**Tethered underwater vehicle (ROV) for teaching**

**Who and why**
- Schools and student contest teams need a small camera vehicle to drive in pools, lakes and the sea.
- Students also take it apart to learn from it.

**Volume**
- 300 a year.

**Size and mass**
- Fits a carrying case of 420 x 320 x 230 mm inside, less its tether.
- No more than 6 kg ready to dive.

**In the water**
- Depth 50 m, fresh or sea water, IP68.
- Drives ahead and astern, turns, dives and climbs. Sideways travel is not needed.
- At least 40 N of push ahead and 40 N down.
- Rises by itself when power or link is lost, and floats within 5 degrees of level.

**Seeing**
- Live 1080p picture over the user's 50 m two-wire tether.
- View can be turned 45 degrees up and down from level.
- At least 2,500 lm of light.

**Power**
- On-board supply of 14.8 V nominal, 740 W at peak.
- A 45-minute lesson with lamps on, driving ahead at half thrust.
- Charged from a 16.8 V, 4 A charger without opening the vehicle.

**Handling**
- Snatched from the water by hand: 150 N.
- Hauled in by the tether: 200 N, which may all come on one side.
- A knock of 25 g on the stern must not let the battery loose.
- Carries accessories underneath, up to 0.2 kg weighed in water.

**Service**
- Ordinary hand tools only.
- A thruster can be changed without opening the dry space.
- Battery and electronics can be reached with the frame left standing.

**Maker**
- A small plastics and metalworking shop. Its toolroom builds simple moulds without unscrewing or collapsing cores, and assembly is by hand.

## Design

**1. What the brief asks in numbers**

Fifty metres of water is 0.5 MPa. Two thrusters share each 40 N push, so I aim for 25 N apiece. The other cases are 150 N on the handle, 200 N on one leg of the tether's bridle, and 0.72 kg x 25 g = 180 N from the battery.

**2. One dry hull, not two**

Separate tubes for battery and electronics would suit teaching. The 48 x 44 mm pack has a 65 mm diagonal and needs a tube of about 75 mm. The 78 mm power board needs about 100 mm. Side by side they leave 72 mm a side in a 320 mm case, and a thruster is 77 mm across. They also double the closures. I choose one horizontal tube, 110 mm outside and 266 mm long, with the battery low in it.

The tube is polycarbonate. A 3 mm aluminium tube would weigh 0.72 kg against 0.50 kg, and the difference would have to come off the ballast that keeps the vehicle upright. Hoop stress at the 4 mm seal wall is 0.5 x 55 / 4 = 7 MPa. Buckling governs: 2.42E(t/D)^2.5 / [(1-v²)^0.75 (L/D - 0.45√(t/D))], with E = 2,300 MPa, v = 0.37, t = 4.5, D = 105.5 and L = 222 mm, gives about 1.16 MPa, just over twice the working pressure. Creep reduces that, so it needs a long pressure test.

**3. Closing the ends**

- Each aluminium flange enters the tube with two O-rings. Grooves of 98.2 mm in a 102 mm bore squeeze them about 23 %. The mouth is 103.6 mm, so the rings pass the lock-screw holes without being cut.
- In front is a 4 mm polycarbonate dome of 44 mm radius: 0.5 x 44 / (2 x 4) = 2.8 MPa. Its ring stops 0.3 mm short of the flange, so the screws press the dome's rim and not the flange.
- Cables could enter through the tube's wall, but that puts holes in loaded plastic. All twelve ports sit in the aluminium rear cap: seven potted cables, charging, switch, depth sensor, relief valve and a blank.

**4. Four thrusters beside the hull**

A single lift thruster on the centreline would have to pass through the hull. A pair at the sides leaves it whole. A stern pair drives and steers.

A dry motor needs a shaft seal that students must maintain. I use a flooded outrunner with coated windings, driving the propeller directly.

- At 450 rpm/V the motor gives 0.0212 N m/A. The rated 0.15 N m takes 7.1 A, and the 0.25 N m peak 11.8 A, from a 20 A controller.
- At 5,000 rpm the shaft delivers 0.15 x 524 = 79 W. Through the 26.7 cm² of propeller annulus, 25 N in a duct ideally needs 25^1.5 / (2√(1,000 x 0.00267)) = 38 W, so roughly half efficiency suffices.
- The propeller runs about 0.8 mm inside its duct. Fingers would still reach it through the 18.5 mm between hub and duct, so two rings at each end, moulded with the arms and the vanes, leave gaps of under 6 mm. In the stream of 3.06 m/s, at a drag coefficient of 1, they cost 0.5 x 1,000 x 3.06² x 0.00074 = 3.5 N, which leaves 21.5 N.
- The shaft turns in plain bearings of carbon-filled PPS. Thrust on the grooved flange is 25 N / 33 mm² = 0.8 MPa at 1.6 m/s. Their life in gritty water must be tested.
- Four peaks and 3 A for the rest make 50 A, or 740 W. Each motor then draws 175 W against its 150 W rating, so peaks must be short.

**5. Floating level, and what full lift does**

The milled foam float sits above the hull. It is rigid PVC foam that bears 3 MPa. Four stainless blocks, two aluminium trim blocks and a stainless accessory pad sit low. A steel front disc in the tray balances the heavy stern. I estimate about 1 N of lift in fresh water and 1.05 N m to right the vehicle.

The lift ducts end 4 mm ahead of the stern thrusters' noses, so they can't go further aft. They still stand about 5 mm ahead of the centre of the plan area. Full lift makes 43 N x 5 mm = 0.22 N m and pitches the vehicle by about 12 degrees. That stays open: both pairs must move about 5 mm aft, for which the case has room, and the trim be worked out again.

**6. A frame that takes the pulls**

- The side plates are 10 mm HDPE, which is almost weightless in water. Each is one piece: skid, uprights and rail.
- Half-ring clamps seat on the rails, so their bolts can't crush the hull. Rubber liners are squeezed 0.5 mm.
- The tether's eye has 5 mm of plate behind it: 200 / (2 x 5 x 10) = 2 MPa in shear.
- The handle pulls on a strip under the foam. At the four 12 mm washers the foam sees 150 / 332 mm² = 0.45 MPa.

**7. Looking and lighting**

A fixed wide lens would miss what lies under the bow. The camera sits in a cradle that a servo tilts 60 degrees each way. An 18 g camera 20 mm from the axis needs 0.004 N m, and the servo gives 0.07 N m continuously. At 45 degrees up the middle of the lens still stands 2.6 mm ahead of the dome ring's face; near 60 degrees the ring cuts into the picture. Two 1,500 lm lamps stand outside, cooled by the water.

**8. Electronics that slide out**

Everything dry hangs on the rear flange. Four rods run to the front disc, whose acetal guide enters the front flange by 8 mm, so the tray is borne at both ends. The speed controllers lie against the aluminium deck, whose foot leads their heat to the water-cooled flange.

The 133 Wh pack feeds about 45 W of lamps and electronics. Two motors at half thrust add 2 x 105 x 0.5^1.5 = 74 W. Eighty per cent of the charge lasts about 54 minutes.

Inside leads have folded loops, so the cap comes 100 mm off with them plugged in. Outside cables hang in a bow, so the cap can swing down.

**9. Making 300 a year**

- Moulded polycarbonate: hull, dome, ducts, motor bases, noses, propellers. The hull's bore narrows toward the middle so two plain cores can draw; seal seats are turned afterwards. Cross holes are drilled.
- Turned aluminium: flanges, cap, dome ring, penetrators, rotor bells, lamps. Clamps and the foam float are milled; the handle is bent from stainless rod.
- Routed: side and floor plates in HDPE, shelf in ABS (toxic under a laser).
- Investment cast: ballast, trim blocks and pad.
- Laser cut: brackets, deck (then bent) and front disc.
- Printed nylon, where shapes are awkward and numbers small: battery stop, camera mount, lamp saddles.
- Bought: motors, controllers, boards, camera, servo, battery, seals, valve, switch and sensor.

**10. Assembly and service**

1. Build thrusters and lamps; pot a penetrator on each free cable end.
2. Close the dome end and lock it into the tube.
3. Clamp the tube between the side plates; add floor plate and float.
4. Slide in the tested tray and lock it.
5. Screw on the thrusters, tie on the lamps, plug in and close the cap.
6. Draw a vacuum to find leaks, then trim in a tank.

A lift thruster comes off with four screws from outside, a stern one with three. Its cable stays potted, so a full exchange opens the cap. For the battery, the cap and two lock screws come off and the tray is drawn aft.

**11. Check against the brief**

- Case: met, 369 x 290 x 206 mm over the tether's plug, in 420 x 320 x 230 mm.
- Mass: about 5 kg; to be weighed.
- 50 m and IP68: calculated; to be pressure-tested. Sea water can corrode the rotors' 430 steel and the aluminium round stainless screws; a soak test must show what protection they need.
- Motions: met; the reversible stern pair drives and turns, the lift pair dives and climbs.
- 40 N ahead and down: 2 x 21.5 = 43 N expected through the guard rings; to be tested. The lift ducts stand 36 mm ahead of the stern inlets and disturb their flow. If that costs more than the 3 N in hand, the propellers must change.
- Rising and level: to be tested in fresh and sea water. What hull and foam shrink at 50 m comes off the 1 N of lift, and must be worked out.
- Picture over the tether: to be tested. 45 degree view: met, as the cradle turns 60. Light: 3,000 lm at the emitters; what leaves the windows is to be measured.
- 14.8 V and 740 W: met for short peaks, 50 A through the battery's 60 A protection; how long the motors bear them must be measured, and the flight controller set to it. Lesson: 54 minutes calculated; to be tested.
- Charging closed: met, through the cap's 5 A socket.
- Handle and tether: to be pull-tested; the foam is only 9 mm thick over the handle's strip. Only rubber friction holds the hull fore and aft, so stops must be added between the clamps and the flanges' rims.
- 25 g: a loose pack can burn, and a 3 mm battery stop would see 26 MPa beside its window, a modest margin in printed nylon. The wall is 4 mm and sees 26 x (3/4)² = 15 MPa; to be tested.
- Accessory: to be tested. Two steel blocks come off to make up for it, 0.12 kg each in water, but the vehicle may then float more than 5 degrees off level. One front block and the middle block opposite must go: together they centre 5 mm from the pad's middle.
- Hand tools and standing frame: met, with hex keys, screwdrivers, sockets, a lever and cutters for the cable ties; the tray leaves aft between the rails. Thruster change without opening the dry space: missed for a full exchange, because its cable ends inside the cap; met for propeller, bearings and duct. Each thruster's cable needs a plug outside the cap, for 12 A and 50 m, which adds weight astern.

The plugs are not in the model below yet: their make and size, their place among the cables under the stern and the new trim have to be worked out. They hold up release, and trim must be tested with them in place. Just 0.1 kg more in water would use up the 1 N of lift, so ballast must come off to match what the plugs weigh there, astern first; the model still has its full ballast.

design.py (build123d, millimetres) builds the pieces and their assembly, and ends with product, the parts list, where each made piece names the folder of its shop programs. Its other words: bodies: what moves as one, the first standing still; joins: how the copies of a body hold; joints: a tree, each at 0 in the pose drawn; holds_by: the pair that keeps a setting, or hand, or load; cables: drawn only; order: each copy with the way it comes from, and how far; show: about six seconds of the product at work; yearly: how many are made in a year; spec: the ratings, loads, sizes and flows of such a product; drives: what moves each axis; balances: it walks, flies, swims or balances. Part 1 of 3:

FILE: design.py
"""ZF-a tethered teaching ROV with four thrusters, rated to 50 m. The dome looks toward -y; y = 0 is the face of the dome ring."""
import math
from functools import cache

from build123d import *


# ---- Pressure hull
AXIS_Z = 96
HULL_D, HULL_L = 110, 266
HULL_MID_BORE = 99  # the bore narrows toward the middle for draft
SEAL_D, SEAL_L = 102, 24
MOUTH_D, MOUTH_L, MOUTH_RAMP = 103.6, 7.5, 2.5  # wider than the fitted O-rings, which pass the lock holes untouched
RIM_D, RIM_FLATS = 119, 112.6
RIM_PCD, RIM_ANGLES = 110, (18, 65)
RIM_SINK_D, RIM_SINK = 6, 2
RING_T, RING_LIP, RING_BORE, RING_SKIRT = 6.2, 2.5, 93, 103.2
DOME_D, DOME_WALL, DOME_RIM_D, DOME_RIM_T = 88, 4, 102, 4
FLANGE_T, FLANGE_BORE = 6, 84
SPIGOT_D, SPIGOT_L, SHOULDER_D, SHOULDER_L = 101.8, 22, 103.4, 7
GROOVE_D, GROOVE_W, GROOVES = 98.2, 3.4, (10.5, 15.5)  # O-rings 96 x 2.5, stretched 2 % and squeezed 23 %
FACE_GROOVE_D, FACE_GROOVE_W, FACE_GROOVE_DEPTH = 89, 3.4, 1.9  # for an O-ring 89 x 2.5
LOCK_AT, LOCK_DEPTH = 5, 5.4  # radial screws outboard of the seals
PRY_W, PRY_DEPTH, PRY_R = 10, 1.5, 57.3  # notches for a lever between rim and tube
POCKET_R, POCKET_FLOOR, POCKET_CORNER, LUG_W = 47, 5, 5.5, 8  # lightens the rear flange
CAP_T, CAP_PILOT = 5, 1
PORT_D, PORT_SEAT_D, PORT_SEAT = 10.2, 14, 1.15  # for M10 x 1 bulkhead fittings and O-rings 10 x 1.5
PORT_R, PORT_INNER_R, PORT_NUT_AF = 33, 12.5, 14  # a socket fits over every nut and head
FITTING_AF, FITTING_HEAD, FITTING_SHANK, FITTING_PLAIN = 16, 10, 15, 3
POT_D, POT_DEPTH, JACKET_IN, DAM_D, DAM_L = 9, 7, 6, 6.5, 3  # the jacket ends in the cup, and the bared cores are cast in down to a rubber dam
CABLE_D, CABLE_HOLE, WIRE_D, WIRE_R = 4.5, 6, 1.5, 1.15  # three cores
FLANGE_Y = RING_LIP + DOME_RIM_T
HULL_Y = FLANGE_Y + FLANGE_T
REAR_FLANGE_Y = HULL_Y + HULL_L + FLANGE_T
CAP_Y = REAR_FLANGE_Y + CAP_T

# ---- Frame
SIDE_X, PLATE_T, CORNER_R = 56.5, 10, 5
SKID_Y, SKID_H = (20, 280), 40
UPRIGHTS_Y = ((78, 100), (194, 216))
RAIL_Y, RAIL_H = (5, 304), 30
EYE_Y, EYE_D = 296, 6  # the tether's bridle pulls at the height of the stern thrusters
HUMP_Y, HUMP_Z, HUMP_SLOPE = (94, 190), 127, 8
BOLT_X = SIDE_X + PLATE_T / 2
RAIL_Z = (AXIS_Z - RAIL_H / 2, AXIS_Z + RAIL_H / 2)
CLAMPS_Y, CLAMP_W, CLAMP_EAR = (53, 261), 12, 3  # the rear clamp shares the float's rear bolts
CLAMP_BORE_R, CLAMP_R = 57, 59.5
LINER_T, LINER_BASE, LINER_RIB = 2.5, 1, 1.5  # the ribs are squeezed 0.5 on the hull
FOOT_SINK_D, FOOT_SINK = 6.5, 2  # room for the heads of the screws behind a thruster's bracket
INSERT_D, INSERT_L, INSERT_SEAT, PLATE_SEAT = 4, 4, 4.5, 6  # M3; those in the side plates lie deep, so that no screw reaches the hull
LOOM_Y, LOOM_Z, LOOM_SPAN, LOOM_W = 210, 61, 13, 19  # a tie holds three cables to each rear upright
FLOOR_Y, FLOOR_Z, FLOOR_SCREWS_Y, FLOOR_PILOT = (73, 212), 21, (100, 200), 19
TONGUE_W, TONGUE_END, TONGUE_R = 64, 258, 20
WINDOW_Y, WINDOW_W, WINDOW_R, NUT_NOTCH = 160, (68, 38), 8, (26, 14)
SLOTS_Y, SLOT_SIZE = (212, 240), (40, 10)
PAD_SIZE, PAD_HOLES, PAD_R = (34, 44, 8), (22, 24), 3
PAD_Y = FLOOR_Y[0] + PAD_SIZE[1] / 2
BALLAST_SIZE, BALLAST_CORNER, BALLAST_EDGE = (57, 37, 9), 7, 5
BALLAST_Y, BALLAST_SINK_D, BALLAST_SINK = (50, 150, 250), 14, 3

# ---- Float and handle
FLOAT_W, FLOAT_Y, FLOAT_TOP = 200, (4, 271), 166
FLOAT_Z = RAIL_Z[1] + CLAMP_EAR
FLOAT_CORNER, FLOAT_EDGE, FLOAT_LOWER_EDGE, FLOAT_MOUTH_R = 22, 14, 2, 60
FLOAT_BORE_R, FLOAT_BORE_Y, FLOAT_BLEND = 56, (60, 254), 6  # between the clamps the foam lies close round the hull
COVE_R, COVE_X, COVE_Z, FLOAT_FOOT_R = 28, 101.5, 123, 3
WAIST_R = 39
ARCH_Y, ARCH_Z, ARCH_SLOPE, ARCH_R = (88, 196), 131, 8, 9
ARCH_X = SIDE_X - 1  # the arches end behind the humps
NOTCH_W, NOTCH_H = 8, 9
LOCK_NOTCH_D, LOCK_NOTCH_Y = 10, HULL_Y + HULL_L - LOCK_AT  # the rear flange's upper lock screw and its driver pass the float's stern
FLOAT_BOLTS_Y, FLOAT_SINK_D, FLOAT_SINK_Z = (31, CLAMPS_Y[1]), 13, 148
SLEEVE_D, COLLAR_SPIGOT_D, NIP = 6, 8, 0.3  # sleeves take the screws' pull, and the foam is only nipped
HANDLE_D, HANDLE_SPAN, HANDLE_Y, HANDLE_TOP, HANDLE_BEND, HANDLE_THREAD = 10, 96, 151, 206, 11, 10
COLLAR_D, COLLAR_H, COLLAR_FLOOR = 15, 5, 2
HANDLE_Z = FLOAT_TOP + COLLAR_FLOOR
STRIP_SIZE, STRIP_Z = (24, 124, 2), 157  # spreads the handle's pull under the float

# ---- Thruster: z runs from the duct's inlet toward the tail, the foot faces -x
THRUSTER_X, LIFT_Y, LIFT_Z, STERN_Y = 106.5, 142, 78.5, 216
DUCT_L, DUCT_R, DUCT_BORE_R, DUCT_LIP, DUCT_DRAFT = 44, 36.7, 33.5, 1, 0.4
RIB_W, RIB_R, LUG_R, LUG_TOP = 8, 37.3, 38.3, 14
SEAM_W, SEAM_R, SEAM_ANGLE = 1.6, 37.1, 45
HUB_R, HUB_WALL = 15, 2
TAIL_Z, TAIL_TIP, VANE_T = 33, 67, 1.8
GUARDS_R, GUARD_T, GUARD_L = (21.2, 28), 1.2, 8  # rings at both ends of the duct, with gaps too narrow for fingers
TAIL_VENT, FLUSH_D, FLUSH_R, FLUSH_ANGLES = 2, 4.5, 8.2, (60, 120, 240, 300)  # air leaves the motor through bell, propeller and tail cone, and water runs through it
BRACKET_T, BRACKET_R, BRACKET_EDGE = 2, 3, 5
LIFT_SCREWS_A, LIFT_SCREWS_Z = 42, (10, 26)  # the brackets' screws lie clear of the duct, seen from the side
STERN_FRONT_SCREW, STERN_REAR_SCREWS = (-11, -22), (64, 9)
FOOT_X = THRUSTER_X - SIDE_X - PLATE_T - BRACKET_T
FOOT_Z, FOOT_SPAN, FOOT_BOSS_D = (26, 38), 20, 8  # four M3
ARM_T, ARM_CHORD, ARM_Z = 4.4, 11, 8
ARM_ROOT_R, ARM_KNEE_R, ARM_TIP_R, ARM_SWEEP = 13.6, 27, 34.7, 40
BASE_Z, BASE_TOP, BASE_WEB, BASE_PILOT = -9, 4, 2.5, 1.5
TUBE_D, TUBE_TOP, STATOR_Z, STATOR_L, STATOR_D = 8, 24, 8, 14, 21.4
BUSH_D, BUSH_L, BUSH_FLANGE_D, BUSH_FLANGE, BUSH_GROOVE = 5.5, 5, 8, 0.8, (0.8, 0.3)
THRUST_WASHER = (3.2, 8, 0.5)
SHAFT_D, SHAFT_END, SEAT_D, KNURL_D, END_PLAY = 4, -15.5, 3, 3.06, 0.2
SET_RING_D, SET_RING_L, SHAFT_FLAT = 8, 5, 0.4  # DIN 705 A4
ROTOR_D, ROTOR_BORE, ROTOR_Z, ROTOR_L = 27, 25, 6, 22.5
BELL_TOP, BELL_T, BELL_SCREW_R = 29.5, 3.5, 7
SHOULDER_Z = TUBE_TOP + BUSH_FLANGE + END_PLAY
BELL_Z = SHOULDER_Z + THRUST_WASHER[2]
SET_RING_Z = BASE_Z - BUSH_FLANGE - END_PLAY - SET_RING_L
LEAD_R, LEAD_D, LEAD_Z, LEAD_NOTCH_Z = 9, 5, -8, -19  # the cable leaves the stator along the axis, and bends out through the nose
NOSE_TIP, NOSE_SCREW_R, NOSE_SEAT_Z, NOSE_POCKET_D = -31.5, 10, -12, 5
PROP_Z, PROP_ROOF, PROP_R, PROP_PITCH, BLADES, BLADE_Z = 5.2, 2, 32.8, 56, 3, 23.5
BLADE_ROWS = ((12.4, 10, 3.4), (20, 17, 2.4), (26, 22, 1.7), (30, 23, 1.4), (33, 20, 1.2))  # distance from the shaft, width, thickness
BLADE_EDGE, BLADE_ROOT_R = 0.7, 1.5  # the roots are blended into the cup, as the thrust bends them both ways

# ---- Lamp: z points along the beam, z = 0 on the bezel's face
LAMP_X, LAMP_Y, LAMP_D, LAMP_WAIST_D, LAMP_L = 84.5, 24, 34, 31, 46
BEZEL_L, BEZEL_LIP, BEZEL_BORE, BEZEL_THREAD = 9, 1.2, 26.4, 30
GLASS_D, GLASS_T = 28.4, 3
LAMP_FACE = -BEZEL_LIP - GLASS_T
LAMP_BORE, LAMP_SHELF, LAMP_SHELF_T, LAMP_BACK = 20.5, -12.6, 3, -35
LAMP_SEAL_D, LAMP_SEAL_L, CAP_SPIGOT, CAP_EDGE = 21, 6.5, 5.5, 0.8  # the cap is pushed in without turning
CAP_SCREW_R, CAP_SINK_D, CAP_SINK, CAP_THREAD = 13, 5, 4, 6  # three M2.5 outside the seal
RELIEF_W, RELIEF_DEPTH = 2, 0.7  # behind the bezel's thread
CAP_SEAL_Z, CAP_SEAL_D = LAMP_BACK + 2.8, 18.6  # an O-ring 18 x 1.5, stretched 3 % and squeezed 19 %
CAP_GROOVES = ((CAP_SEAL_Z - 1, 2, CAP_SEAL_D, LAMP_SEAL_D), (LAMP_BACK - 5.5, 2, LAMP_D - 1.6, LAMP_D))  # z, width, diameter, diameter beside it: O-ring, grip
CAP_TIP = LAMP_BACK + CAP_SPIGOT
GREEN_D, GREEN_W, GREEN_DEPTH = 23, 2.2, 1.15
LED_D, LED_T, TAPE_T, LED_HOLE_R, LEAD_BUSH_D = 20, 1.6, 0.3, 8.2, 3
DRIVER_D, DRIVER_T, DRIVER_SOCKET, DRIVER_SOCKET_R = 16, 5, (4, 4, 3), 4.5  # the driver sits on the cap, and the emitter's leads plug into it
LED_Z, DRIVER_Z = LAMP_SHELF + TAPE_T, CAP_TIP + TAPE_T
REFLECTOR_D, REFLECTOR_MOUTH, REFLECTOR_Z = 21.6, 14, LED_Z + LED_T + 1.5  # it stands clear of the emitter's solder joints
SADDLE_Y, SADDLE_L, SADDLE_H, SADDLE_T, SADDLE_SCREWS, SADDLE_FLOOR = 46, 25, 28, 11, 22, 2
TIES_Y, TIE_W, TIE_T = (37, 55), 3.6, 1

# ---- Tray in the hull; heights are above the hull's axis
SHEET_T, DISC_D, CABLE_SLOT, CABLE_SLOT_Z = 3, 95, (44, 14), 34
GUIDE_D, GUIDE_T, GUIDE_LIP, GUIDE_PLAY, GUIDE_EDGE, GUIDE_SLEEVE_D = 98.4, 3, 2.8, 0.3, 0.6, 4.5  # the rim glides through the hull's waist, and its lip covers the steel disc's edge
GUIDE_SEAT_D, GUIDE_BORE, GUIDE_L, GUIDE_LEAD_IN = FLANGE_BORE - 0.4, 79, 16, (1.5, 3)  # the spigot stands 8 deep in the front flange, free to slide; its cone lifts the tray off the hull
ROD_R, ROD_AF, ROD_L, ROD_STUD = 45.5, 5, 209, 8
DECK_T, DECK_Z, DECK_BEND_R = 2, 4.5, 2
DECK_W, DECK_STEPS_Y = (62, 78, 96), (142, 214)  # it widens under the power board, and again toward its foot
DECK_TOP, DECK_FOOT_R, DECK_WINDOW_W, DECK_WINDOW_R = DECK_Z + DECK_T, 50, 60, 38
TRAY_Y = REAR_FLANGE_Y - FLANGE_T - SPIGOT_L
DECK_BEND_Y, ROD_Y = TRAY_Y - DECK_T - DECK_BEND_R, TRAY_Y - DECK_T
FRONT_DISC_Y = ROD_Y - ROD_L
TAB_X, TAB_W = 22, 6
BATTERY_SIZE, BATTERY_Y, BATTERY_PAD = (48, 156, 44), 126, 2.5
BATTERY_Z = DECK_Z - BATTERY_PAD - BATTERY_SIZE[2]
STRAPS_Y, STRAP_W, STRAP_T = (68, 190), 16, 1
BATTERY_REAR, BATTERY_LEAD_Z = BATTERY_Y + BATTERY_SIZE[1] / 2, -10
STOP_Y, STOP_T, STOP_WINDOW, STOP_PAD = BATTERY_REAR + BATTERY_PAD, 4, (24, 14), (38, BATTERY_PAD, 22)  # the XT90 plug passes the window
STOP_LEG_X, STOP_LEG_Z, STOP_LEG_D, STOP_TENON_W, STOP_PLAY = 17, -39.5, 7, 8, 0.4
SPACER_L, PCB_T = 5, 1.6
COMPUTER_SIZE, COMPUTER_Y, COMPUTER_HOLES = (56, 85), 49, (49, 58)
HEADER_PLUG, HEADER_PLUG_SIZE = (-24.5, 13.5), (5, 13, 16.5)  # on pins 1 to 10: 5 V and the serial port
NETWORK_PLUG, NETWORK_PLUG_SIZE = (17.5, 107, 7), (12, 20, 8)  # what stands out of the RJ45 socket
COMPUTER_HOLES_Y = COMPUTER_Y + 3.5 + COMPUTER_HOLES[1] / 2
BOARD_Z = DECK_TOP + SPACER_L
PILLAR_L = 17
SHELF_Z = BOARD_Z + PCB_T + PILLAR_L
SHELF_W, SHELF_Y, BAY_X, BAY_Y = 56, (48, 154), -21, (56, 96)
PILOT_SIZE, PILOT_Y, PILOT_PAD = (36, 34, 9), 67, 1.5
MODEM_SIZE, MODEM_Y, MODEM_HOLES = (42, 56), 126, (36, 46)
MODEM_Z = SHELF_Z + SHEET_T + SPACER_L
ESC_SIZE, ESC_X, ESC_Y, ESC_PAD, ESC_TIE_Y = (15, 30, 5.5), {"lift": 9, "stern": 24.5}, 236, 0.5, 238
ESC_Z, ESC_PAIR = DECK_Z - ESC_PAD - ESC_SIZE[2], (ESC_X["lift"] - ESC_SIZE[0] / 2, ESC_X["stern"] + ESC_SIZE[0] / 2)
POWER_SIZE, POWER_Y, POWER_HOLES = (78, 92), 186, (70, 62)
REAR_PLUGS = {"battery": 0, "charge": 15.6, "lamp 1": 24.6, "lamp 2": -24.6, "switch": 33.5, "leak": -15.5, "depth": -33.9}  # x of the sockets that face the rear cap
SIDE_PLUGS = {"lift": 7, "stern": 18.5, "pulses": -15}  # y of those along the sides, from the board's middle
FRONT_PLUGS, TOP_PLUGS = {"computer": -34, "camera": 34}, {"pilot": (-17, -29), "modem": (-27, -6)}
BATTERY_PITCH, CHARGE_PITCH, TERMINAL_PITCH = 10.9, 3.96, 5  # XT90, JST VH, screw terminals

# ---- Tilting camera: x is the tilt axis, the lens looks toward -y
CAMERA_Y, CAMERA_Z, CAMERA_TILT, CAMERA_RANGE = 20, AXIS_Z + 5, 22, 60
CAMERA_W, CAMERA_HOLES, CAMERA_BACK, LENS_D, LENS_FRONT = 38, 34, -11.3, 14, -32
CRADLE_Y, CRADLE_T, CRADLE_EAR, CAMERA_PLUG = -6.3, 2, 3, (11, 10.5)
SERVO_X, SERVO_W, SERVO_Z, SERVO_TAB_X, SERVO_HOLES_Z = (-12, 10), 12, (-17, 6), 4, (-19.5, 8.5)
FORK_X, FORK_T, FORK_FOOT, FORK_SCREWS, HORN_L = 19.5, 3, (10.5, 7, 36), 28, 9
FORK_SCREW_X = FORK_X + 6.5

# ---- Drilled holes for screws
CLEAR = {2: 2.4, 2.5: 2.9, 3: 3.4, 4: 4.5, 5: 5.5}
CORE = {2: 1.6, 2.5: 2.05, 3: 2.5, 5: 4.2}
PILOT = {2.2: 1.75, 2.9: 2.3, 3.9: 3}

UP = (Align.CENTER, Align.CENTER, Align.MIN)
DOWN = (Align.CENTER, Align.CENTER, Align.MAX)
SIDES = (1, -1)


def polar(r, angle):
    return r * math.cos(math.radians(angle)), r * math.sin(math.radians(angle))


def corners(across, along):
    return [(a * across / 2, b * along / 2) for a in SIDES for b in SIDES]


def half_section(*points):
    """The half section of a round piece through (radius, z) points."""
    with BuildSketch(Plane.XZ) as section:
        with BuildLine():
            Polyline(*points, close=True)
        make_face()
    return section.sketch


RIM_HOLES = [(a * x, b * y) for x, y in (polar(RIM_PCD / 2, angle) for angle in RIM_ANGLES) for a in SIDES for b in SIDES]
ROD_HOLES = [polar(ROD_R, 45 + 90 * k) for k in range(4)]
PORTS = {name: polar(r, 90 - angle) for name, r, angle in (  # angle from the top, toward +x; the switch has the lowest heads beside it
    ("switch", PORT_R, 0), ("spare", PORT_R, 40), ("depth", PORT_R, -40), ("lamp 1", PORT_R, 80), ("lamp 2", PORT_R, -80),
    ("stern 1", PORT_R, 120), ("stern 2", PORT_R, -120), ("lift 1", PORT_R, 160), ("lift 2", PORT_R, -160),
    ("charge", PORT_INNER_R, 60), ("relief", PORT_INNER_R, -60), ("tether", PORT_INNER_R, 180))}
CAP_PORTS = [(x, -z) for x, z in PORTS.values()]
FOOT_HOLES = [(s * FOOT_SPAN / 2, z) for s in SIDES for z in FOOT_Z]
CAP_SCREWS = [polar(CAP_SCREW_R, 90 + 120 * k) for k in range(3)]
FLUSH_HOLES = [polar(FLUSH_R, angle) for angle in FLUSH_ANGLES]
LIFT_SCREWS = [(s * LIFT_SCREWS_A, z) for s in SIDES for z in LIFT_SCREWS_Z]
STERN_SCREWS = [STERN_FRONT_SCREW, *[(STERN_REAR_SCREWS[0], s * STERN_REAR_SCREWS[1]) for s in SIDES]]
SIDE_HOLES = {  # (y, z) in a side plate
    "feet": [(LIFT_Y + a, LIFT_Z + z) for a, z in FOOT_HOLES] + [(STERN_Y + z, AXIS_Z + a) for a, z in FOOT_HOLES],
    "brackets": [(LIFT_Y + y, LIFT_Z + z) for y, z in LIFT_SCREWS] + [(STERN_Y + y, AXIS_Z + z) for y, z in STERN_SCREWS],
    "eye": [(EYE_Y, AXIS_Z)],
    "saddle": [(SADDLE_Y, AXIS_Z + s * SADDLE_SCREWS / 2) for s in SIDES],
    "loom": [(LOOM_Y, LOOM_Z + s * LOOM_SPAN / 2) for s in SIDES],
    "ballast": [(y, FLOOR_Z) for y in BALLAST_Y],
    "floor": [(y, FLOOR_Z) for y in FLOOR_SCREWS_Y]}
BOLTS_Y = (FLOAT_BOLTS_Y[0], *CLAMPS_Y)
PAD_SCREWS = [(x, PAD_Y + y) for x, y in corners(*PAD_HOLES)]
COMPUTER_SCREWS = [(x, COMPUTER_HOLES_Y + y) for x, y in corners(*COMPUTER_HOLES)]
MODEM_SCREWS = [(x, MODEM_Y + y) for x, y in corners(*MODEM_HOLES)]
POWER_SCREWS = [(x, POWER_Y + y) for x, y in corners(*POWER_HOLES)]
STOP_LEGS = [(s * STOP_LEG_X, STOP_LEG_Z) for s in SIDES]
FORK_HOLES = [(x, CAMERA_Z - AXIS_Z + z) for x, z in corners(2 * FORK_SCREW_X, FORK_SCREWS)]


# ================================================================ Pressure hull
def hull_seat():
    """Mouth, lead-in, seal bore and run-out at one end of the hull."""
    half, mouth, r = HULL_L / 2, MOUTH_D / 2, SEAL_D / 2
    return [(mouth + 0.4, half), (mouth, half - 1), (mouth, half - MOUTH_L), (r, half - MOUTH_L - MOUTH_RAMP), (r, half - SEAL_L), (r - 1, half - SEAL_L - 3)]


def make_hull(seats=True):
    """Without seats it is the moulding, before the seal bores and lock holes are cut."""
    half, mouth = HULL_L / 2, SEAL_D / 2 - 0.3
    with BuildPart() as hull:
        revolve(half_section((mouth, -half), (HULL_D / 2, -half), (HULL_D / 2, half), (mouth, half), (HULL_MID_BORE / 2, 0)), Axis.Z)
        if seats:
            for end in SIDES:
                seat = [(0, half), *hull_seat(), (0, half - SEAL_L - 3)]
                revolve(half_section(*[(r, end * z) for r, z in seat]), Axis.Z, mode=Mode.SUBTRACT)
                with Locations((0, 0, end * (half - LOCK_AT))):
                    Cylinder(CLEAR[3] / 2, HULL_D + 2, rotation=(90, 0, 0), mode=Mode.SUBTRACT)
    return hull.part


def rim_outline():
    """The round rim of ring, flanges and cap, with a flat for each side plate."""
    with BuildSketch() as rim:
        Circle(RIM_D / 2)
        Rectangle(RIM_FLATS, RIM_D + 2, mode=Mode.INTERSECT)
    return rim.sketch


def flange_profile():
    """Outside of the flange from the spigot's end to the rim, without the grooves."""
    end, r, shoulder, step = -FLANGE_T - SPIGOT_L, SPIGOT_D / 2, SHOULDER_D / 2, -FLANGE_T - SHOULDER_L
    return [(r - 1, end), (r, end + 1.5), (r, step - 1), (shoulder, step), (shoulder, -FLANGE_T), (RIM_D / 2 - 0.4, -FLANGE_T), (RIM_D / 2, -FLANGE_T + 0.4)]


def make_front_flange():
    """Sealing flange; z = 0 is the face that the dome seals on."""
    end, bore = -FLANGE_T - SPIGOT_L, FLANGE_BORE / 2
    with BuildPart() as flange:
        revolve(half_section(*flange_profile(), (RIM_D / 2, -0.4), (RIM_D / 2 - 0.4, 0), (bore + 0.5, 0), (bore, -0.5), (bore, end + 0.5), (bore + 0.5, end)), Axis.Z)
        Box(RIM_FLATS, RIM_D + 2, -2 * end + 2, mode=Mode.INTERSECT)
        with BuildSketch(*[Plane.XY.offset(-FLANGE_T - z) for z in GROOVES]):
            Circle(SPIGOT_D / 2 + 1)
            Circle(GROOVE_D / 2, mode=Mode.SUBTRACT)
        extrude(amount=-GROOVE_W, mode=Mode.SUBTRACT)
        with BuildSketch():
            Circle(FACE_GROOVE_D / 2 + FACE_GROOVE_W)
            Circle(FACE_GROOVE_D / 2, mode=Mode.SUBTRACT)
        extrude(amount=-FACE_GROOVE_DEPTH, mode=Mode.SUBTRACT)
        with Locations(*RIM_HOLES):
            Cylinder(1.5, FLANGE_T, align=DOWN, mode=Mode.SUBTRACT)
        with Locations(*[Pos(0, s * SHOULDER_D / 2, -FLANGE_T - LOCK_AT) * Rot(-90 * s, 0, 0) for s in SIDES]):
            Cylinder(1.5, LOCK_DEPTH, align=DOWN, mode=Mode.SUBTRACT)
            Cylinder(CORE[3] / 2, LOCK_DEPTH + 1.5, align=DOWN, mode=Mode.SUBTRACT)
        with BuildSketch(Plane.XY.offset(-FLANGE_T)):
            with PolarLocations(PRY_R + PRY_W / 2, 2, 90):
                SlotCenterToCenter(PRY_W, PRY_W)
        extrude(amount=PRY_DEPTH, mode=Mode.SUBTRACT)
    return flange.part


def flange_pocket():
    """Leaves a lug for each tray rod and lock screw."""
    with BuildSketch() as pocket:
        Circle(POCKET_R)
        for count, first in ((4, 45), (2, 90)):
            with PolarLocations(POCKET_R, count, first):
                Rectangle(14, LUG_W, mode=Mode.SUBTRACT)
        fillet([p for p in pocket.vertices() if math.hypot(p.X, p.Y) > POCKET_R - 0.1 and abs(p.Y) > 1], POCKET_CORNER)
    return pocket.sketch


def make_rear_flange():
    """The front flange with threads for the tray, and pocketed to lighten the stern."""
    end = -FLANGE_T - SPIGOT_L
    with BuildPart() as flange:
        add(make_front_flange())
        extrude(Pos(0, 0, end) * flange_pocket(), -end - POCKET_FLOOR, mode=Mode.SUBTRACT)
        with Locations(*[(x, y, end) for x, y in ROD_HOLES]):
            Cylinder(1.5, 7, align=UP, mode=Mode.SUBTRACT)
            Cylinder(CORE[3] / 2, 8.5, align=UP, mode=Mode.SUBTRACT)
    return flange.part


def make_dome():
    """Clear hemisphere; z = 0 is its centre, the rim lies behind it."""
    r, inner, seat = DOME_D / 2, DOME_D / 2 - DOME_WALL, -RING_LIP - DOME_RIM_T
    with BuildPart() as dome:
        with BuildSketch(Plane.XZ):
            with BuildLine():
                RadiusArc((0, r), (r, 0), r)
                Polyline((r, 0), (r + 0.05, -RING_LIP + 1), (r + 1, -RING_LIP), (DOME_RIM_D / 2 - 0.06, -RING_LIP), (DOME_RIM_D / 2, seat), (inner + 0.15, seat), (inner, 0))
                RadiusArc((inner, 0), (0, inner), -inner)
                Line((0, inner), (0, r))
            make_face()
        revolve(axis=Axis.Z)
    return dome.part


def make_dome_ring():
    """Clamps the dome's rim on the face seal; its skirt stays just off the flange."""
    r, bore, skirt = RIM_D / 2, RING_BORE / 2, RING_SKIRT / 2
    with BuildPart() as ring:
        revolve(half_section((bore + 1, 0), (r - 0.6, 0), (r, -0.6), (r, -RING_T), (skirt + 0.4, -RING_T), (skirt, -RING_T + 0.4), (skirt, -RING_LIP), (bore, -RING_LIP), (bore, -1)), Axis.Z)
        extrude(rim_outline(), -RING_T, mode=Mode.INTERSECT)
        with Locations(*RIM_HOLES):
            CounterBoreHole(CLEAR[3] / 2, RIM_SINK_D / 2, RIM_SINK)
    return ring.part


def make_rear_cap():
    """Twelve ports, each with a seat for its O-ring; z = 0 is the outer face"""
    r, pilot, back = RIM_D / 2, FLANGE_BORE / 2 - 0.1, -CAP_T - CAP_PILOT
    with BuildPart() as cap:
        revolve(half_section((0, 0), (r - 0.6, 0), (r, -0.6), (r, -CAP_T), (pilot, -CAP_T), (pilot, back + 0.5), (pilot - 0.5, back), (0, back)), Axis.Z)
        extrude(rim_outline(), back, mode=Mode.INTERSECT)
        with Locations(*RIM_HOLES):
            Hole(CLEAR[3] / 2)
        with Locations(*CAP_PORTS):
            CounterBoreHole(PORT_D / 2, PORT_SEAT_D / 2, PORT_SEAT)
    return cap.part


def fitting_shank():
    """M10 x 1 shank of every bulkhead fitting, from its tip to the head."""
    return [(4.3, -FITTING_SHANK), (5, -FITTING_SHANK + 0.7), (5, 0)]


def make_blank_plug():
    with BuildPart() as plug:
        with BuildSketch():
            RegularPolygon(FITTING_AF / 2, 6, major_radius=False)
        extrude(amount=FITTING_HEAD)
        revolve(half_section((0, 0), (10, 0), (10, FITTING_HEAD - 1.5), (7.5, FITTING_HEAD), (0, FITTING_HEAD)), Axis.Z, mode=Mode.INTERSECT)
        revolve(half_section((0, -FITTING_SHANK), *fitting_shank(), (0, 0)), Axis.Z)
    return plug.part


def make_penetrator():
    """A blank plug with a way for the cable and a cup for the potting."""
    with BuildPart() as penetrator:
        add(make_blank_plug())
        with Locations((0, 0, FITTING_HEAD)):
            CounterBoreHole(CABLE_HOLE / 2, POT_D / 2, POT_DEPTH)
    return penetrator.part


# ================================================================ Frame
def side_outline():
    """Skid, two uprights and rail, as (y, z)."""
    (front, _), (_, rear) = UPRIGHTS_Y
    low, high = RAIL_Z
    with BuildSketch() as outline:
        Polygon((SKID_Y[0], 0), (SKID_Y[1], 0), (SKID_Y[1], SKID_H), (rear, SKID_H), (rear, low), (RAIL_Y[1], low), (RAIL_Y[1], high),
                (HUMP_Y[1] + HUMP_SLOPE, high), (HUMP_Y[1], HUMP_Z), (HUMP_Y[0], HUMP_Z), (HUMP_Y[0] - HUMP_SLOPE, high),
                (RAIL_Y[0], high), (RAIL_Y[0], low), (front, low), (front, SKID_H), (SKID_Y[0], SKID_H), align=None)
        with Locations((UPRIGHTS_Y[0][1], SKID_H)):
            Rectangle(UPRIGHTS_Y[1][0] - UPRIGHTS_Y[0][1], low - SKID_H, align=Align.MIN, mode=Mode.SUBTRACT)
        points = outline.vertices()
        rail_ends = [p for p in points if p.X in RAIL_Y]
        fillet([p for p in points if p.X not in RAIL_Y], CORNER_R)
        fillet([p for p in outline.vertices() if any(p.X == q.X for q in rail_ends)], CORNER_R / 2)
    return outline.sketch


def make_right_side_plate():
    """The top face looks outward."""
    with BuildPart() as plate:
        extrude(side_outline(), PLATE_T)
        with Locations(*[Pos(y, z) * Rot(180, 0, 0) for y, z in SIDE_HOLES["brackets"]]):
            CounterBoreHole(CLEAR[3] / 2, INSERT_D / 2, PLATE_SEAT)
        with Locations(*[(y, z, PLATE_T) for y, z in SIDE_HOLES["feet"]]):
            Hole(FOOT_SINK_D / 2, FOOT_SINK)
        with Locations(*SIDE_HOLES["eye"]):
            Hole(EYE_D / 2)
        with Locations(*SIDE_HOLES["saddle"]):
            Hole(PILOT[2.9] / 2)
        with Locations(*SIDE_HOLES["ballast"], *SIDE_HOLES["floor"], *SIDE_HOLES["loom"]):
            Hole(CLEAR[4] / 2)
        with Locations(*[(y, AXIS_Z, PLATE_T / 2) for y in BOLTS_Y]):
            Cylinder(CLEAR[4] / 2, RAIL_H, rotation=(90, 0, 0), mode=Mode.SUBTRACT)
    return plate.part


def make_left_side_plate():
    with BuildPart() as plate:
        add(mirror(make_right_side_plate(), Plane.YZ, mode=Mode.PRIVATE))
    return plate.part


def floor_outline():
    """The plate between the skids; its tongue has slots that accessories are strapped to."""
    with BuildSketch() as outline:
        Polygon((-SIDE_X, FLOOR_Y[0]), (SIDE_X, FLOOR_Y[0]), (SIDE_X, FLOOR_Y[1]), (TONGUE_W / 2, FLOOR_Y[1]), (TONGUE_W / 2, TONGUE_END),
                (-TONGUE_W / 2, TONGUE_END), (-TONGUE_W / 2, FLOOR_Y[1]), (-SIDE_X, FLOOR_Y[1]), align=None)
        fillet(outline.vertices().group_by(Axis.Y)[-1], TONGUE_R)
        fillet([p for p in outline.vertices() if p.Y == FLOOR_Y[1] and abs(p.X) < SIDE_X], WINDOW_R)
        with Locations((0, WINDOW_Y)):
            RectangleRounded(*WINDOW_W, WINDOW_R, mode=Mode.SUBTRACT)
        with Locations(*[(0, y) for y in SLOTS_Y]):
            SlotOverall(*SLOT_SIZE, mode=Mode.SUBTRACT)
        with Locations(*[(s * SIDE_X, BALLAST_Y[1]) for s in SIDES]):
            SlotOverall(*NUT_NOTCH, mode=Mode.SUBTRACT)  # room for the middle ballast nuts
    return outline.sketch


def make_floor_plate():
    with BuildPart() as plate:
        extrude(floor_outline(), PLATE_T)
        with Locations(*PAD_SCREWS):
            Hole(CLEAR[3] / 2)
        with Locations(*[Pos(s * SIDE_X, y, PLATE_T / 2) * Rot(0, 90 * s, 0) for s in SIDES for y in FLOOR_SCREWS_Y]):
            Cylinder(PILOT[3.9] / 2, FLOOR_PILOT, align=DOWN, mode=Mode.SUBTRACT)
    return plate.part


def make_accessory_pad():
    """Seat for a manipulator under the floor plate, and the keel weight; z = 0 is its lower face."""
    with BuildPart() as pad:
        with BuildSketch():
            RectangleRounded(*PAD_SIZE[:2], PAD_R)
        extrude(amount=-PAD_SIZE[2])
        fillet(pad.edges().group_by(Axis.Z)[-1], PAD_R / 2)
        with Locations(*corners(*PAD_HOLES)):
            CounterBoreHole(CLEAR[3] / 2, 3, 3.2)
    return pad.part


def clamp_outline():
    ear, reach = RAIL_H / 2, SIDE_X + PLATE_T
    with BuildSketch() as outline:
        Circle(CLAMP_R)
        with Locations((0, ear + CLAMP_EAR / 2)):
            Rectangle(2 * reach, CLAMP_EAR)
        Circle(CLAMP_BORE_R, mode=Mode.SUBTRACT)
        with Locations((0, ear)):
            Rectangle(2 * reach + 2, CLAMP_R, align=(Align.CENTER, Align.MIN), mode=Mode.INTERSECT)
        fillet([p for p in outline.vertices() if abs(p.Y - ear - CLAMP_EAR) < 0.01 and abs(p.X) < CLAMP_R], 1.6)
    return outline.sketch


def make_hull_clamp():
    """Half ring whose ears seat on the rails while its liner presses the hull."""
    with BuildPart() as clamp:
        extrude(clamp_outline(), CLAMP_W)
        with Locations(*[(s * BOLT_X, RAIL_H / 2, CLAMP_W / 2) for s in SIDES]):
            Cylinder(CLEAR[4] / 2, 2 * CLAMP_EAR, rotation=(90, 0, 0), mode=Mode.SUBTRACT)
    return clamp.part


def lift_bracket_outline():
    """As (y, z) from the middle of the duct's inlet; it arches over the lug of the inboard arm screw."""
    end, low, high = LIFT_SCREWS_A + BRACKET_EDGE, LIFT_SCREWS_Z[0] - BRACKET_EDGE, LIFT_SCREWS_Z[1] + BRACKET_EDGE
    foot, top, arch = FOOT_SPAN / 2 + BRACKET_EDGE, FOOT_Z[1] + BRACKET_EDGE, FOOT_Z[0] - BRACKET_EDGE
    half = [(foot, arch), (LIFT_SCREWS_A - BRACKET_EDGE, low), (end, low), (end, high), (foot, top)]
    with BuildSketch() as outline:
        Polygon(*half, *[(-y, z) for y, z in reversed(half)], align=None)
        fillet(outline.vertices(), BRACKET_R)
        with Locations(*FOOT_HOLES, *LIFT_SCREWS):
            Circle(CLEAR[3] / 2, mode=Mode.SUBTRACT)
    return outline.sketch


def stern_bracket_outline():
    """As (y, z) from the middle of the duct's inlet; its arm passes under the lug of the inboard arm screw."""
    (y, z), half, foot, end = STERN_FRONT_SCREW, RAIL_H / 2, FOOT_Z[0] - BRACKET_EDGE, STERN_REAR_SCREWS[0] + BRACKET_EDGE
    with BuildSketch() as outline:
        Polygon((y - BRACKET_EDGE, z - BRACKET_EDGE), (y + BRACKET_EDGE, z - BRACKET_EDGE), (FOOT_Z[0], -half), (end, -half), (end, half), (foot, half),
                (foot, -BRACKET_EDGE), (y - BRACKET_EDGE, z + BRACKET_EDGE), align=None)
        fillet(outline.vertices(), BRACKET_R)
        with Locations(*[(along, across) for across, along in FOOT_HOLES], *STERN_SCREWS):
            Circle(CLEAR[3] / 2, mode=Mode.SUBTRACT)
    return outline.sketch


def make_lift_bracket():
    """Stays on its thruster, and is screwed to the side plate from outside"""
    with BuildPart() as bracket:
        extrude(lift_bracket_outline(), BRACKET_T)
    return bracket.part


def make_stern_bracket():
    """Its screws lie before and behind the duct"""
    with BuildPart() as bracket:
        extrude(stern_bracket_outline(), BRACKET_T)
    return bracket.part


def make_ballast():
    length, height, thick = BALLAST_SIZE
    with BuildPart() as block:
        with BuildSketch():
            RectangleRounded(length, height, BALLAST_CORNER)
        extrude(amount=thick)
        fillet(block.edges().group_by(Axis.Z)[-1], BALLAST_EDGE)
        with Locations((0, 0, thick)):
            CounterBoreHole(CLEAR[4] / 2, BALLAST_SINK_D / 2, BALLAST_SINK)
        fillet(block.edges(Select.LAST).filter_by(GeomType.CIRCLE).group_by(SortBy.RADIUS)[-1], 1)
    return block.part


def make_trim_block():
    with BuildPart() as block:
        add(make_ballast())
    return block.part


# ================================================================ Float and handle
def float_outline(rear=FLOAT_Y[1]):
    """Waisted round the lift thrusters; all corners but the stern's are rounded."""
    with BuildSketch() as plan:
        with Locations((0, FLOAT_Y[0])):
            Rectangle(FLOAT_W, rear - FLOAT_Y[0], align=(Align.CENTER, Align.MIN))
        with Locations(*[(s * THRUSTER_X, LIFT_Y) for s in SIDES]):
            Circle(WAIST_R, mode=Mode.SUBTRACT)
        fillet([p for p in plan.vertices() if p.Y < rear - 1 and abs(p.X) > FLOAT_W / 2 - 1], FLOAT_CORNER)
    return plan.sketch


def bore_section():
    """Half of the room for the hull, as (radius, y): wider at both ends, for ring, lock screw and clamps."""
    with BuildSketch() as bore:
        Rectangle(2 * FLOAT_BORE_R, FLOAT_Y[1], align=(Align.CENTER, Align.MIN))
        for y, side in ((FLOAT_BORE_Y[0] + FLOAT_BLEND, Align.MAX), (FLOAT_BORE_Y[1] - FLOAT_BLEND, Align.MIN)):
            with Locations((0, y)):
                RectangleRounded(2 * FLOAT_MOUTH_R, FLOAT_W / 2, FLOAT_BLEND, align=(Align.CENTER, side))
        split(bisect_by=Plane.YZ)
    return bore.sketch


def cove_section():
    """What is cut from under one eave, as (x, z)."""
    wall = COVE_X - COVE_R
    with BuildSketch() as cove:
        with BuildLine():
            Polyline((COVE_X, COVE_Z + COVE_R), (COVE_X, FLOAT_Z - 1), (wall - FLOAT_FOOT_R, FLOAT_Z - 1), (wall - FLOAT_FOOT_R, FLOAT_Z))
            RadiusArc((wall - FLOAT_FOOT_R, FLOAT_Z), (wall, FLOAT_Z + FLOAT_FOOT_R), -FLOAT_FOOT_R)
            Line((wall, FLOAT_Z + FLOAT_FOOT_R), (wall, COVE_Z))
            RadiusArc((wall, COVE_Z), (COVE_X, COVE_Z + COVE_R), COVE_R)
        make_face()
    return cove.sketch


def arch_room():
    """Room for the hump of the right side plate."""
    drop = FLOAT_BLEND + 2
    run = ARCH_SLOPE * (1 + drop / (ARCH_Z - FLOAT_Z))
    with BuildPart() as room:
        with BuildSketch(Plane.YZ.offset(ARCH_X)) as arch:
            Polygon((ARCH_Y[0] - run, FLOAT_Z - drop), (ARCH_Y[1] + run, FLOAT_Z - drop), (ARCH_Y[1], ARCH_Z), (ARCH_Y[0], ARCH_Z), align=None)
            fillet(arch.vertices().group_by(Axis.Y)[-1], ARCH_R)
        extrude(amount=FLOAT_W / 2 - ARCH_X)
        fillet(room.faces().sort_by(Axis.X)[0].edges().sort_by(Axis.Z)[1:], FLOAT_BLEND)
    return room.part


def float_underside(block):
    """The bottom with its round feet, and the coves with their walls; each edge where they end, but the stern's, with its face."""
    faces = [f for f in block.faces().filter_by(GeomType.CYLINDER) if round(f.radius) in (COVE_R, FLOAT_FOOT_R)]
    faces += [f for f in block.faces().filter_by(GeomType.PLANE) if f.center().Z < COVE_Z]
    edges = [(e, f) for f in faces for e in f.edges()]
    return [(e, f) for e, f in edges if sum(e.is_same(other) for other, _ in edges) == 1 and e.center().Y < FLOAT_Y[1] - 1]


def float_body():
    """The waisted block with its coves, rounded above and blended below."""
    with BuildPart() as block:
        extrude(Pos(0, 0, FLOAT_Z) * float_outline(), FLOAT_TOP - FLOAT_Z)
        fillet([e for e in block.edges().group_by(Axis.Z)[-1] if e.center().Y < FLOAT_Y[1] - 1], FLOAT_EDGE)
        for s in SIDES:
            extrude(Plane((0, 0, 0), (s, 0, 0), (0, -s, 0)) * cove_section(), FLOAT_Y[1] + 1, dir=(0, 1, 0), mode=Mode.SUBTRACT)
        fillet([edge for edge, _ in float_underside(block.part)], FLOAT_LOWER_EDGE)
    return block.part


def make_float():
    """One block of buoyancy foam, in the vehicle's own coordinates."""
    with BuildPart() as block:
        add(float_body())
        revolve(Pos(0, 0, AXIS_Z) * bore_section(), Axis((0, 0, AXIS_Z), (0, 1, 0)), mode=Mode.SUBTRACT)
        add([arch_room(), mirror(arch_room(), Plane.YZ, mode=Mode.PRIVATE)], mode=Mode.SUBTRACT)
        with BuildSketch(Plane.YZ):
            with Locations((CLAMPS_Y[0], FLOAT_Z)):
                SlotOverall(2 * NOTCH_H, NOTCH_W, rotation=90)
        extrude(amount=FLOAT_W / 2, both=True, mode=Mode.SUBTRACT)
        with BuildSketch(Plane.XY.offset(STRIP_Z - NIP)):
            with Locations((0, HANDLE_Y)):
                SlotOverall(STRIP_SIZE[1] + 1, STRIP_SIZE[0] + 1, rotation=90)
        extrude(amount=AXIS_Z - STRIP_Z, mode=Mode.SUBTRACT)
        with Locations(*[(0, HANDLE_Y + s * HANDLE_SPAN / 2, FLOAT_TOP) for s in SIDES]):
            Hole(COLLAR_SPIGOT_D / 2 + 0.1)
        with Locations(*[(s * BOLT_X, y, FLOAT_TOP) for s in SIDES for y in FLOAT_BOLTS_Y]):
            CounterBoreHole(SLEEVE_D / 2 + 0.1, FLOAT_SINK_D / 2, FLOAT_TOP - FLOAT_SINK_Z - NIP)
        with Locations((0, LOCK_NOTCH_Y, FLOAT_TOP)):
            Hole(LOCK_NOTCH_D / 2)
    return block.part


def make_handle():
    top, half = HANDLE_TOP - HANDLE_D / 2 - HANDLE_Z, HANDLE_SPAN / 2
    with BuildPart() as handle:
        with BuildLine(Plane.YZ):
            FilletPolyline((-half, 0), (-half, top), (half, top), (half, 0), radius=HANDLE_BEND)
        with BuildSketch():
            with Locations((0, -half)):
                Circle(HANDLE_D / 2)
        sweep()
        with Locations((0, -half), (0, half)):
            Cylinder(2.5, HANDLE_THREAD, align=UP, mode=Mode.SUBTRACT)
            Cylinder(CORE[5] / 2, HANDLE_THREAD + 2, align=UP, mode=Mode.SUBTRACT)
    return handle.part


def make_handle_collar():
    """Its spigot passes through the float and stands on the strip."""
    r, bore, spigot, foot = COLLAR_D / 2, HANDLE_D / 2 + 0.1, COLLAR_SPIGOT_D / 2, STRIP_Z - FLOAT_TOP
    with BuildPart() as collar:
        revolve(half_section((CLEAR[5] / 2, foot), (spigot - 0.3, foot), (spigot, foot + 0.3), (spigot, 0), (r, 0), (r, COLLAR_H - 0.6), (r - 0.6, COLLAR_H),
                             (bore, COLLAR_H), (bore, COLLAR_FLOOR), (CLEAR[5] / 2, COLLAR_FLOOR)), Axis.Z)
    return collar.part


def make_handle_strip():
    with BuildPart() as strip:
        with BuildSketch():
            SlotOverall(STRIP_SIZE[1], STRIP_SIZE[0], rotation=90)
            with Locations(*[(0, s * HANDLE_SPAN / 2) for s in SIDES]):
                Circle(CLEAR[5] / 2, mode=Mode.SUBTRACT)
        extrude(amount=STRIP_SIZE[2])
    return strip.part


# ================================================================ Thruster
def guard_ring(r, *rows):
    """Half section of a guard ring through (z, thickness) rows."""
    return half_section(*[(r - t / 2, z) for z, t in rows], *[(r + t / 2, z) for z, t in reversed(rows)])


def make_duct(drilled=True):
    """Duct with tail cone, four vanes with guard rings, ribs and lugs for the arms' screws, a fine ridge on each outer quarter, and the mounting foot."""
    inner, tail = HUB_R - HUB_WALL, DUCT_R - DUCT_DRAFT
    with BuildPart() as duct:
        with BuildSketch(Plane.XZ):
            with BuildLine():
                Polyline((DUCT_BORE_R + 1.6, 0), (DUCT_R - 0.6, 0), (DUCT_R, DUCT_LIP), (tail, DUCT_L), (DUCT_BORE_R + 0.2, DUCT_L), (DUCT_BORE_R, TAIL_Z), (DUCT_BORE_R + 0.3, 3))
                RadiusArc((DUCT_BORE_R + 0.3, 3), (DUCT_BORE_R + 1.6, 0), -4.3)
            make_face()
            with BuildLine():
                Polyline((inner - 0.2, DUCT_L), (inner, TAIL_Z), (HUB_R, TAIL_Z), (HUB_R - 0.2, DUCT_L))
                ThreePointArc((HUB_R - 0.2, DUCT_L), (11.4, 55), (1.2, TAIL_TIP - 0.4))
                Polyline((1.2, TAIL_TIP - 0.4), (0, TAIL_TIP), (0, TAIL_TIP - 3))
                ThreePointArc((0, TAIL_TIP - 3), (9.6, 54), (inner - 0.2, DUCT_L))
            make_face()
        revolve(axis=Axis.Z)
        Hole(TAIL_VENT / 2)
        with BuildSketch(Plane.XY.offset(TAIL_Z)):
            with PolarLocations((HUB_R + DUCT_BORE_R) / 2, 4, 45):
                Rectangle(DUCT_BORE_R - HUB_R + 2, VANE_T)
        extrude(amount=DUCT_L - TAIL_Z - 1, taper=1)
        for r in GUARDS_R:
            revolve(guard_ring(r, (TAIL_Z, GUARD_T), (TAIL_Z + GUARD_L, GUARD_T - 0.2)), Axis.Z)
        for reach, top in ((RIB_R, DUCT_L - 0.5), (LUG_R, LUG_TOP)):
            with BuildSketch(Plane.XY.offset(DUCT_LIP)):
                with PolarLocations((reach + DUCT_BORE_R + 1) / 2, 4):
                    Rectangle(reach - DUCT_BORE_R - 1, RIB_W + (reach - RIB_R))
            extrude(amount=top - DUCT_LIP, taper=0.6)
        with BuildSketch(Plane.XY.offset(DUCT_LIP)):
            with PolarLocations(SEAM_R - 1, 2, -SEAM_ANGLE, 4 * SEAM_ANGLE):
                Rectangle(2, SEAM_W)
        extrude(amount=DUCT_L - 0.5 - DUCT_LIP, taper=0.6)
        with Locations(*[Pos(-FOOT_X, a, z) * Rot(0, 90, 0) for a, z in FOOT_HOLES]):
            Cone(FOOT_BOSS_D / 2, FOOT_BOSS_D / 2 + 0.1, 4.6, align=UP)
            Cylinder(INSERT_D / 2, INSERT_SEAT, align=UP, mode=Mode.SUBTRACT)
        with BuildSketch():
            with PolarLocations(ARM_TIP_R - 1.85, 4):
                Rectangle(4.1, ARM_T + 0.4)
        extrude(amount=ARM_Z + ARM_CHORD / 2, taper=0.8, mode=Mode.SUBTRACT)
        if drilled:
            with Locations(*[Rot(0, 0, 90 * k) * Pos(LUG_R, 0, ARM_Z) * Rot(0, 90, 0) for k in range(4)]):
                CounterSinkHole(1.2, 2.2, 4, 90)
    return duct.part


def arm_height(r):
    """Height of an arm's widest line: it is swept back as far as its knee."""
    return ARM_Z - max(ARM_KNEE_R - r, 0) * math.tan(math.radians(ARM_SWEEP))

def make_motor_base(drilled=True):
    """Hub cup with the bearing tube and four swept arms, which carry the inlet's guard rings."""
    inner, web, waist = HUB_R - HUB_WALL, BASE_Z + BASE_WEB, arm_height(HUB_R)
    with BuildPart() as arm:
        for r in (ARM_ROOT_R, ARM_KNEE_R, ARM_TIP_R + 1):
            with BuildSketch(Plane.YZ.offset(r)):
                with Locations((0, arm_height(r))):
                    Ellipse(ARM_T / 2, ARM_CHORD / 2)
        loft(ruled=True)
        with BuildSketch(Plane.XZ):
            Polygon((0, ARM_Z - 20), (ARM_TIP_R - 0.4, ARM_Z - 20), (ARM_TIP_R, ARM_Z), (ARM_TIP_R - 0.4, ARM_Z + 20), (0, ARM_Z + 20), align=None)
        extrude(amount=ARM_T, both=True, mode=Mode.INTERSECT)
    with BuildPart() as base:
        revolve(half_section(
            (2.5, BASE_Z), (inner - 1.7, BASE_Z), (inner - 1.6, BASE_Z - BASE_PILOT), (inner - 0.3, BASE_Z - BASE_PILOT), (inner - 0.1, BASE_Z),
            (HUB_R - 0.1, BASE_Z), (HUB_R, waist), (HUB_R - 0.1, BASE_TOP), (inner, BASE_TOP), (inner - 0.2, web),
            (TUBE_D / 2 + 1.2, web), (TUBE_D / 2 + 1, STATOR_Z), (TUBE_D / 2, STATOR_Z), (TUBE_D / 2 - 0.15, TUBE_TOP), (2.5, TUBE_TOP), (2.25, STATOR_Z)), Axis.Z)
        with PolarLocations(0, 4):
            add(arm.part)
        for r in GUARDS_R:  # thickest at the arms' widest line, where the mould parts
            z = arm_height(r)
            revolve(guard_ring(r, (z - GUARD_L / 2, GUARD_T - 0.2), (z, GUARD_T), (z + GUARD_L / 2, GUARD_T - 0.2)), Axis.Z)
        with BuildSketch(Plane.XY.offset(web)):
            with PolarLocations(NOSE_SCREW_R + 0.8, 2, 90):
                SlotOverall(6.6, 5)
        extrude(amount=6.5, taper=1)
        with Locations((-LEAD_R, 0, web)):
            Cylinder(LEAD_D / 2 + 0.2, BASE_WEB + BASE_PILOT, align=DOWN, mode=Mode.SUBTRACT)
        if drilled:
            with Locations(Pos(0, 0, BASE_Z), Pos(0, 0, TUBE_TOP) * Rot(180, 0, 0)):
                Cylinder(BUSH_D / 2, BUSH_L, align=UP, mode=Mode.SUBTRACT)
                Cylinder(BUSH_D / 2 - 0.1, BUSH_L + 0.5, align=UP, mode=Mode.SUBTRACT)
            with Locations(*[(0, s * NOSE_SCREW_R, BASE_Z) for s in SIDES]):
                Cylinder(PILOT[2.2] / 2, 7.5, align=UP, mode=Mode.SUBTRACT)
            with Locations(*[Rot(0, 0, 90 * k) * Pos(ARM_TIP_R, 0, ARM_Z) * Rot(0, 90, 0) for k in range(4)]):
                Cylinder(PILOT[2.2] / 2, 6.6, align=DOWN, mode=Mode.SUBTRACT)
    return base.part


def nose_section(wall):
    """Half section of the nose's ogive, so far inside its skin."""
    with BuildSketch(Plane.XZ) as section:
        with BuildLine():
            Polyline((0, NOSE_TIP + 1.1 * wall), (0, BASE_Z), (HUB_R - 0.1 - wall, BASE_Z), (HUB_R - 0.3 - wall, BASE_Z - 3))
            ThreePointArc((HUB_R - 0.3 - wall, BASE_Z - 3), (11.3 - 0.9 * wall, -23 + wall / 2), (1.5, NOSE_TIP + 0.2 + 1.1 * wall))
            Line((1.5, NOSE_TIP + 0.2 + 1.1 * wall), (0, NOSE_TIP + 1.1 * wall))
        make_face()
    return section.sketch


def nose_notch():
    """The cable's way out, open to the rim."""
    with BuildSketch(Plane.YZ.offset(2 - LEAD_R)) as notch:
        with Locations((0, BASE_Z)):
            SlotOverall(2 * (BASE_Z - LEAD_NOTCH_Z) + LEAD_D, LEAD_D, rotation=90)
    return notch.sketch


def make_nose():
    with BuildPart() as room:
        revolve(nose_section(HUB_WALL), Axis.Z)
        with BuildSketch(Plane.XY.offset(NOSE_TIP)):
            with PolarLocations(NOSE_SCREW_R + 4, 2, 90):
                SlotOverall(16, 8)
        extrude(amount=BASE_Z - BASE_PILOT - 0.2 - NOSE_TIP, taper=1, mode=Mode.SUBTRACT)
    with BuildPart() as nose:
        revolve(nose_section(0), Axis.Z)
        add(room.part, mode=Mode.SUBTRACT)
        with Locations((0, 0, NOSE_SEAT_Z - 0.5)):
            with PolarLocations(NOSE_SCREW_R, 2, 90):
                Cone(NOSE_POCKET_D / 2 + 0.2, NOSE_POCKET_D / 2, 18, align=DOWN, mode=Mode.SUBTRACT)
                Cylinder(1.2, 3, align=UP, mode=Mode.SUBTRACT)
        extrude(nose_notch(), -HUB_R, mode=Mode.SUBTRACT)
    return nose.part


def blade_rise(x, y):
    """Height of a right-handed blade's middle surface, y across a blade that points along x."""
    return BLADE_Z + y * PROP_PITCH / (2 * math.pi * x)


def propeller(hand):
    """Three blades on a cup that slides over the rotor; hand 1 is a right-hand screw."""
    top, bore = BELL_TOP + PROP_ROOF, ROTOR_D / 2 + 0.05
    with BuildPart() as blade:
        for x, width, thick in BLADE_ROWS:
            lead, trail = ((y, blade_rise(x, hand * y)) for y in (-width / 2, width / 2))
            with BuildSketch(Plane.YZ.offset(x)):
                with BuildLine():
                    for s in SIDES:
                        Spline((lead[0], lead[1] + s * BLADE_EDGE / 2), (0, BLADE_Z + s * thick / 2), (trail[0], trail[1] + s * BLADE_EDGE / 2))
                    for y, z in (lead, trail):
                        Line((y, z - BLADE_EDGE / 2), (y, z + BLADE_EDGE / 2))
                make_face()
        loft()
        Cylinder(PROP_R, top, align=UP, mode=Mode.INTERSECT)
    with BuildPart() as prop:
        revolve(half_section((0, PROP_Z), (HUB_R, PROP_Z), (HUB_R + 0.5, BLADE_Z), (HUB_R + 0.1, top - 0.6), (HUB_R - 0.5, top), (0, top)), Axis.Z)
        with PolarLocations(0, BLADES):
            add(blade.part)
        fillet(prop.edges(Select.NEW), BLADE_ROOT_R)
        revolve(half_section((0, PROP_Z), (bore + 0.35, PROP_Z), (bore, BELL_TOP), (0, BELL_TOP)), Axis.Z, mode=Mode.SUBTRACT)
        with PolarLocations(BELL_SCREW_R, 2):
            Cylinder(CLEAR[2] / 2, top, align=UP, mode=Mode.SUBTRACT)
        with Locations(*FLUSH_HOLES):
            Hole(FLUSH_D / 2)
    return prop.part


def make_propeller_right():
    return propeller(1)


def make_propeller_left():
    return propeller(-1)


def make_rotor_bell():
    """End bell between the shaft and the magnet ring."""
    seat, rim, under = ROTOR_BORE / 2 - 0.02, ROTOR_Z + ROTOR_L, BELL_TOP - BELL_T
    with BuildPart() as bell:
        revolve(half_section((SEAT_D / 2, BELL_Z), (4, BELL_Z), (4, under), (seat - 0.3, under), (seat, under + 0.3), (seat, rim), (ROTOR_D / 2, rim), (ROTOR_D / 2, BELL_TOP), (SEAT_D / 2, BELL_TOP)), Axis.Z)
        with PolarLocations(BELL_SCREW_R, 2):
            Cylinder(1, BELL_TOP, align=UP, mode=Mode.SUBTRACT)
        with Locations(*FLUSH_HOLES):
            Hole(FLUSH_D / 2)
    return bell.part


def make_shaft():
    """Ground bar with a knurled seat that is pressed into the bell until its shoulder clamps the thrust washer, and a flat for the collar's screw."""
    r, seat, top = SHAFT_D / 2, KNURL_D / 2, BELL_TOP - 0.2
    with BuildPart() as shaft:
        revolve(half_section((0, SHAFT_END), (r - 0.3, SHAFT_END), (r, SHAFT_END + 0.3), (r, SHOULDER_Z), (seat, SHOULDER_Z), (seat, top - 0.5), (seat - 0.3, top), (0, top)), Axis.Z)
        with Locations((r - SHAFT_FLAT, 0, SET_RING_Z + SET_RING_L / 2)):
            Box(1, SHAFT_D, 4, align=(Align.MIN, Align.CENTER, Align.CENTER), mode=Mode.SUBTRACT)
    return shaft.part


def make_stator():
    """Nine coated teeth with their coils, and the potted lead-out that the cable leaves at its end."""
    with BuildPart() as stator:
        with BuildSketch(Plane.XY.offset(STATOR_Z)):
            Circle(STATOR_D / 2)
            Circle(STATOR_D / 2 - 1, mode=Mode.SUBTRACT)
            with PolarLocations(STATOR_D / 2, 9):
                Rectangle(4, 1.4, mode=Mode.SUBTRACT)
            Circle(5.8)
            with PolarLocations(7.8, 9, 20):
                Rectangle(4.6, 1.8)
        extrude(amount=STATOR_L)
        with Locations((0, 0, STATOR_Z - 2)):
            with PolarLocations(7.5, 9, 20):
                Box(3.4, 3.8, STATOR_L + 4, align=UP)
        with Locations((-LEAD_R + 1.2, 0, STATOR_Z - 1.5)):
            Cylinder(1.2, 3, align=DOWN)
        with Locations((-LEAD_R, 0, BASE_TOP)):
            Cylinder(LEAD_D / 2, BASE_TOP - LEAD_Z, align=DOWN)
        Cylinder(TUBE_D / 2 + 0.03, TUBE_TOP, align=UP, mode=Mode.SUBTRACT)
    return stator.part


def make_rotor():
    """Steel ring with twelve magnets."""
    with BuildPart() as rotor:
        with BuildSketch(Plane.XY.offset(STATOR_Z)):
            Circle(ROTOR_BORE / 2 + 0.5)
            Circle(STATOR_D / 2 + 0.4, mode=Mode.SUBTRACT)
            with PolarLocations(ROTOR_BORE / 2, 12):
                Rectangle(4, 1, mode=Mode.SUBTRACT)
        extrude(amount=STATOR_L)
        revolve(half_section((ROTOR_BORE / 2, ROTOR_Z), (ROTOR_D / 2, ROTOR_Z), (ROTOR_D / 2, ROTOR_Z + ROTOR_L), (ROTOR_BORE / 2, ROTOR_Z + ROTOR_L)), Axis.Z)
    return rotor.part
